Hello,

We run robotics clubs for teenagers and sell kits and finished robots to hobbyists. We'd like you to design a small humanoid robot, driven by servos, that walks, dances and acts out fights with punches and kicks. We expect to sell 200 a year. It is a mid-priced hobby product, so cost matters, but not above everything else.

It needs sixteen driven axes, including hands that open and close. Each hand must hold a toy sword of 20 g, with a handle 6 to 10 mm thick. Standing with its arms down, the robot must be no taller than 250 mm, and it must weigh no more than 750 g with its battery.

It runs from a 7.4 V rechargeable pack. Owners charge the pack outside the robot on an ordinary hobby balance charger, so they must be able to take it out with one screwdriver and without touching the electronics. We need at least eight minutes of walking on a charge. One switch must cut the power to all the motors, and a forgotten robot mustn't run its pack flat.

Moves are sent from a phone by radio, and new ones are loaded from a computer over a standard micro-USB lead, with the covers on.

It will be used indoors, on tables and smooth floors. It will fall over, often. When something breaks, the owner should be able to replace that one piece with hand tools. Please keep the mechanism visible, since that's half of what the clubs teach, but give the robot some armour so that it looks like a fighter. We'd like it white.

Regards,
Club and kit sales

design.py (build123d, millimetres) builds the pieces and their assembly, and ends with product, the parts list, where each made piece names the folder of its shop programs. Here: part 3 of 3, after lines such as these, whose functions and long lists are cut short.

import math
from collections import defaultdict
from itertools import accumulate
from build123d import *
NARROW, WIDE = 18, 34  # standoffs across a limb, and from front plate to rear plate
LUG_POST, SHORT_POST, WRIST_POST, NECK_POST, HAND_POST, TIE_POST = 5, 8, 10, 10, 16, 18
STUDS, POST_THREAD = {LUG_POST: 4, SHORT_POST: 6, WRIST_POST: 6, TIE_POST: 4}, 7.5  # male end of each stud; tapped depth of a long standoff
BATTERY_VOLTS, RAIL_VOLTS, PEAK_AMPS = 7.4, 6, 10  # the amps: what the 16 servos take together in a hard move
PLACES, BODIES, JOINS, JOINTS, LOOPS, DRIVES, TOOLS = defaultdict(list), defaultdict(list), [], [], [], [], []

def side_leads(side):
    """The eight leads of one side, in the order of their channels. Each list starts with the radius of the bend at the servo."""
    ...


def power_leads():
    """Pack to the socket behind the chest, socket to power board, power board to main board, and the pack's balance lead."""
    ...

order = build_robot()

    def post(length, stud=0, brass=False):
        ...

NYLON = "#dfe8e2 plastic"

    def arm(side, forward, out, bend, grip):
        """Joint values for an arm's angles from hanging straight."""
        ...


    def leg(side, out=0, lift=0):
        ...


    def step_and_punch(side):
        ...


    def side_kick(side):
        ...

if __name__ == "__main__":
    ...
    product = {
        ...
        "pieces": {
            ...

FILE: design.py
            "Servo plug": {"bought": "three-pole JR plug, 2.54 mm pitch, 3 A", "material": "brass contacts in PBT", "finish": "black plastic", "grams": 0.4},
            "Power socket": {"bought": "XT30UPB-M socket for a board, 15 A", "material": "brass contacts in PA66", "finish": "yellow plastic", "grams": 0.8},
            "Power plug": {"bought": "XT30U-F cable plug, 15 A", "material": "brass contacts in PA66", "finish": "yellow plastic", "grams": 0.9},
            "Radio socket": {"bought": "pin socket 1x4, 2.54 mm pitch, straight", "material": "brass contacts in PBT", "finish": "black plastic", "grams": 0.4},
            "Radio board": {"bought": "Bluetooth 4.0 serial module, HM-10 type, 3.3 V 9 mA, four pins", "material": "FR4", "finish": "blue plastic", "grams": 3},
            **{f"Standoff {length}": post(length, brass=length in (SHORT_POST, WIDE)) for length in (SHORT_POST, NECK_POST, HAND_POST, NARROW, WIDE)},
            f"Nylon standoff {SHORT_POST}": post(SHORT_POST),
            **{f"Stud {length}": post(length, stud, brass=length != WRIST_POST) for length, stud in STUDS.items()},
            # The steel screws are bought with a dry nylon locking patch, since liquid thread lock crazes acrylic
            **{f"Screw M2x{length}": {"bought": f"ISO7045 M2x{length}"} for length in (4, 5, 6, 12, 14)},
            "Screw M1.6x6": {"bought": "ISO7045 M1.6x6"},

            **{f"Nylon screw M2x{length}": {"bought": f"ISO7045 M2x{length}", "material": "pa66", "finish": NYLON} for length in (5, 8, 10)},
            "Tapping screw 2x8": {"bought": "TAPPING 2x8"},
            "Tapping screw 1.7x7": {"bought": "TAPPING 1.7x7"},
            "Nut": {"bought": "ISO4032 M2"},
            "Nut M1.6": {"bought": "ISO4032 M1.6"},
            "Cable tie": {"bought": "nylon cable tie 2.5 x 100, cut short", "material": "pa66", "finish": NYLON, "grams": 0.1, "flexible": True},
        },
        "bodies": {"torso": BODIES.pop("torso"), **BODIES},
        "joins": JOINS,
        "joints": JOINTS,
        "loops": LOOPS,
        "drives": DRIVES,
        "tools": TOOLS,
        "balances": True,  # it walks, by stored gaits and in open loop: no attitude sensor is fitted
        # Rails. Battery: 2S pack, 7.4 V, 21 A at most; by its XT30 plug to the socket behind the chest and on to the power board, through a 10 A fuse and a transistor, which the main switch
        #   opens to cut all drives; so does the cut-off, after 1 s under 6.3 V, and it stays open until the switch has been off. Then by a 20 AWG pair and an XT30 plug to the main board,
        #   whose processor measures the pack, and warns and crouches at 6.8 V. The pack comes out with the chest's three screws, and is charged outside, by its balance lead.
        #   Servo rails, left and right: a converter each on the main board, 6 V, 8 A.
        #   Logic: the main board's regulator, fed through diodes by the pack or by USB, 3.3 V, 0.1 A, for the microcontroller, the radio board on its socket and the port of the optional attitude sensor.
        # Each servo holds its own driver and potentiometer, and takes 1 A at stall (a hand's 0.3 A): 7.3 A a side. A hard move takes 10 A in all, 9 A from the pack;
        #   all 16 stalled take 13 A from it for a moment, and a short opens the fuse. Each has a three-wire lead, cut to length and tied to a post in the back cover, to a channel:
        #   left 1, 3 ... 15 and right 17, 19 ... 31: shoulder pitch, thigh pitch, shin pitch, ankle roll, shoulder roll, elbow, grip, hip roll. There are no brakes or fans.
        "cables": [*power_leads(), *side_leads(1), *side_leads(-1)],
        "order": order,
        "show": [{"move": {**arm(1, 40, 50, 45, 45), **arm(-1, 40, 50, 45, 45)}, "seconds": 0.8}, step_and_punch(1), step_and_punch(-1), side_kick(1), side_kick(-1),
                 {"move": {**leg(-1), **arm(1, 118, 50, 20, 50), **arm(-1, 118, 50, 20, 50)}, "seconds": 0.9},
                 {"move": {drive["joint"]: 0 for drive in DRIVES}, "seconds": 1}],
        "spec": {"grams": 680, "size": [None, 110, 220], "volts": BATTERY_VOLTS},
    }
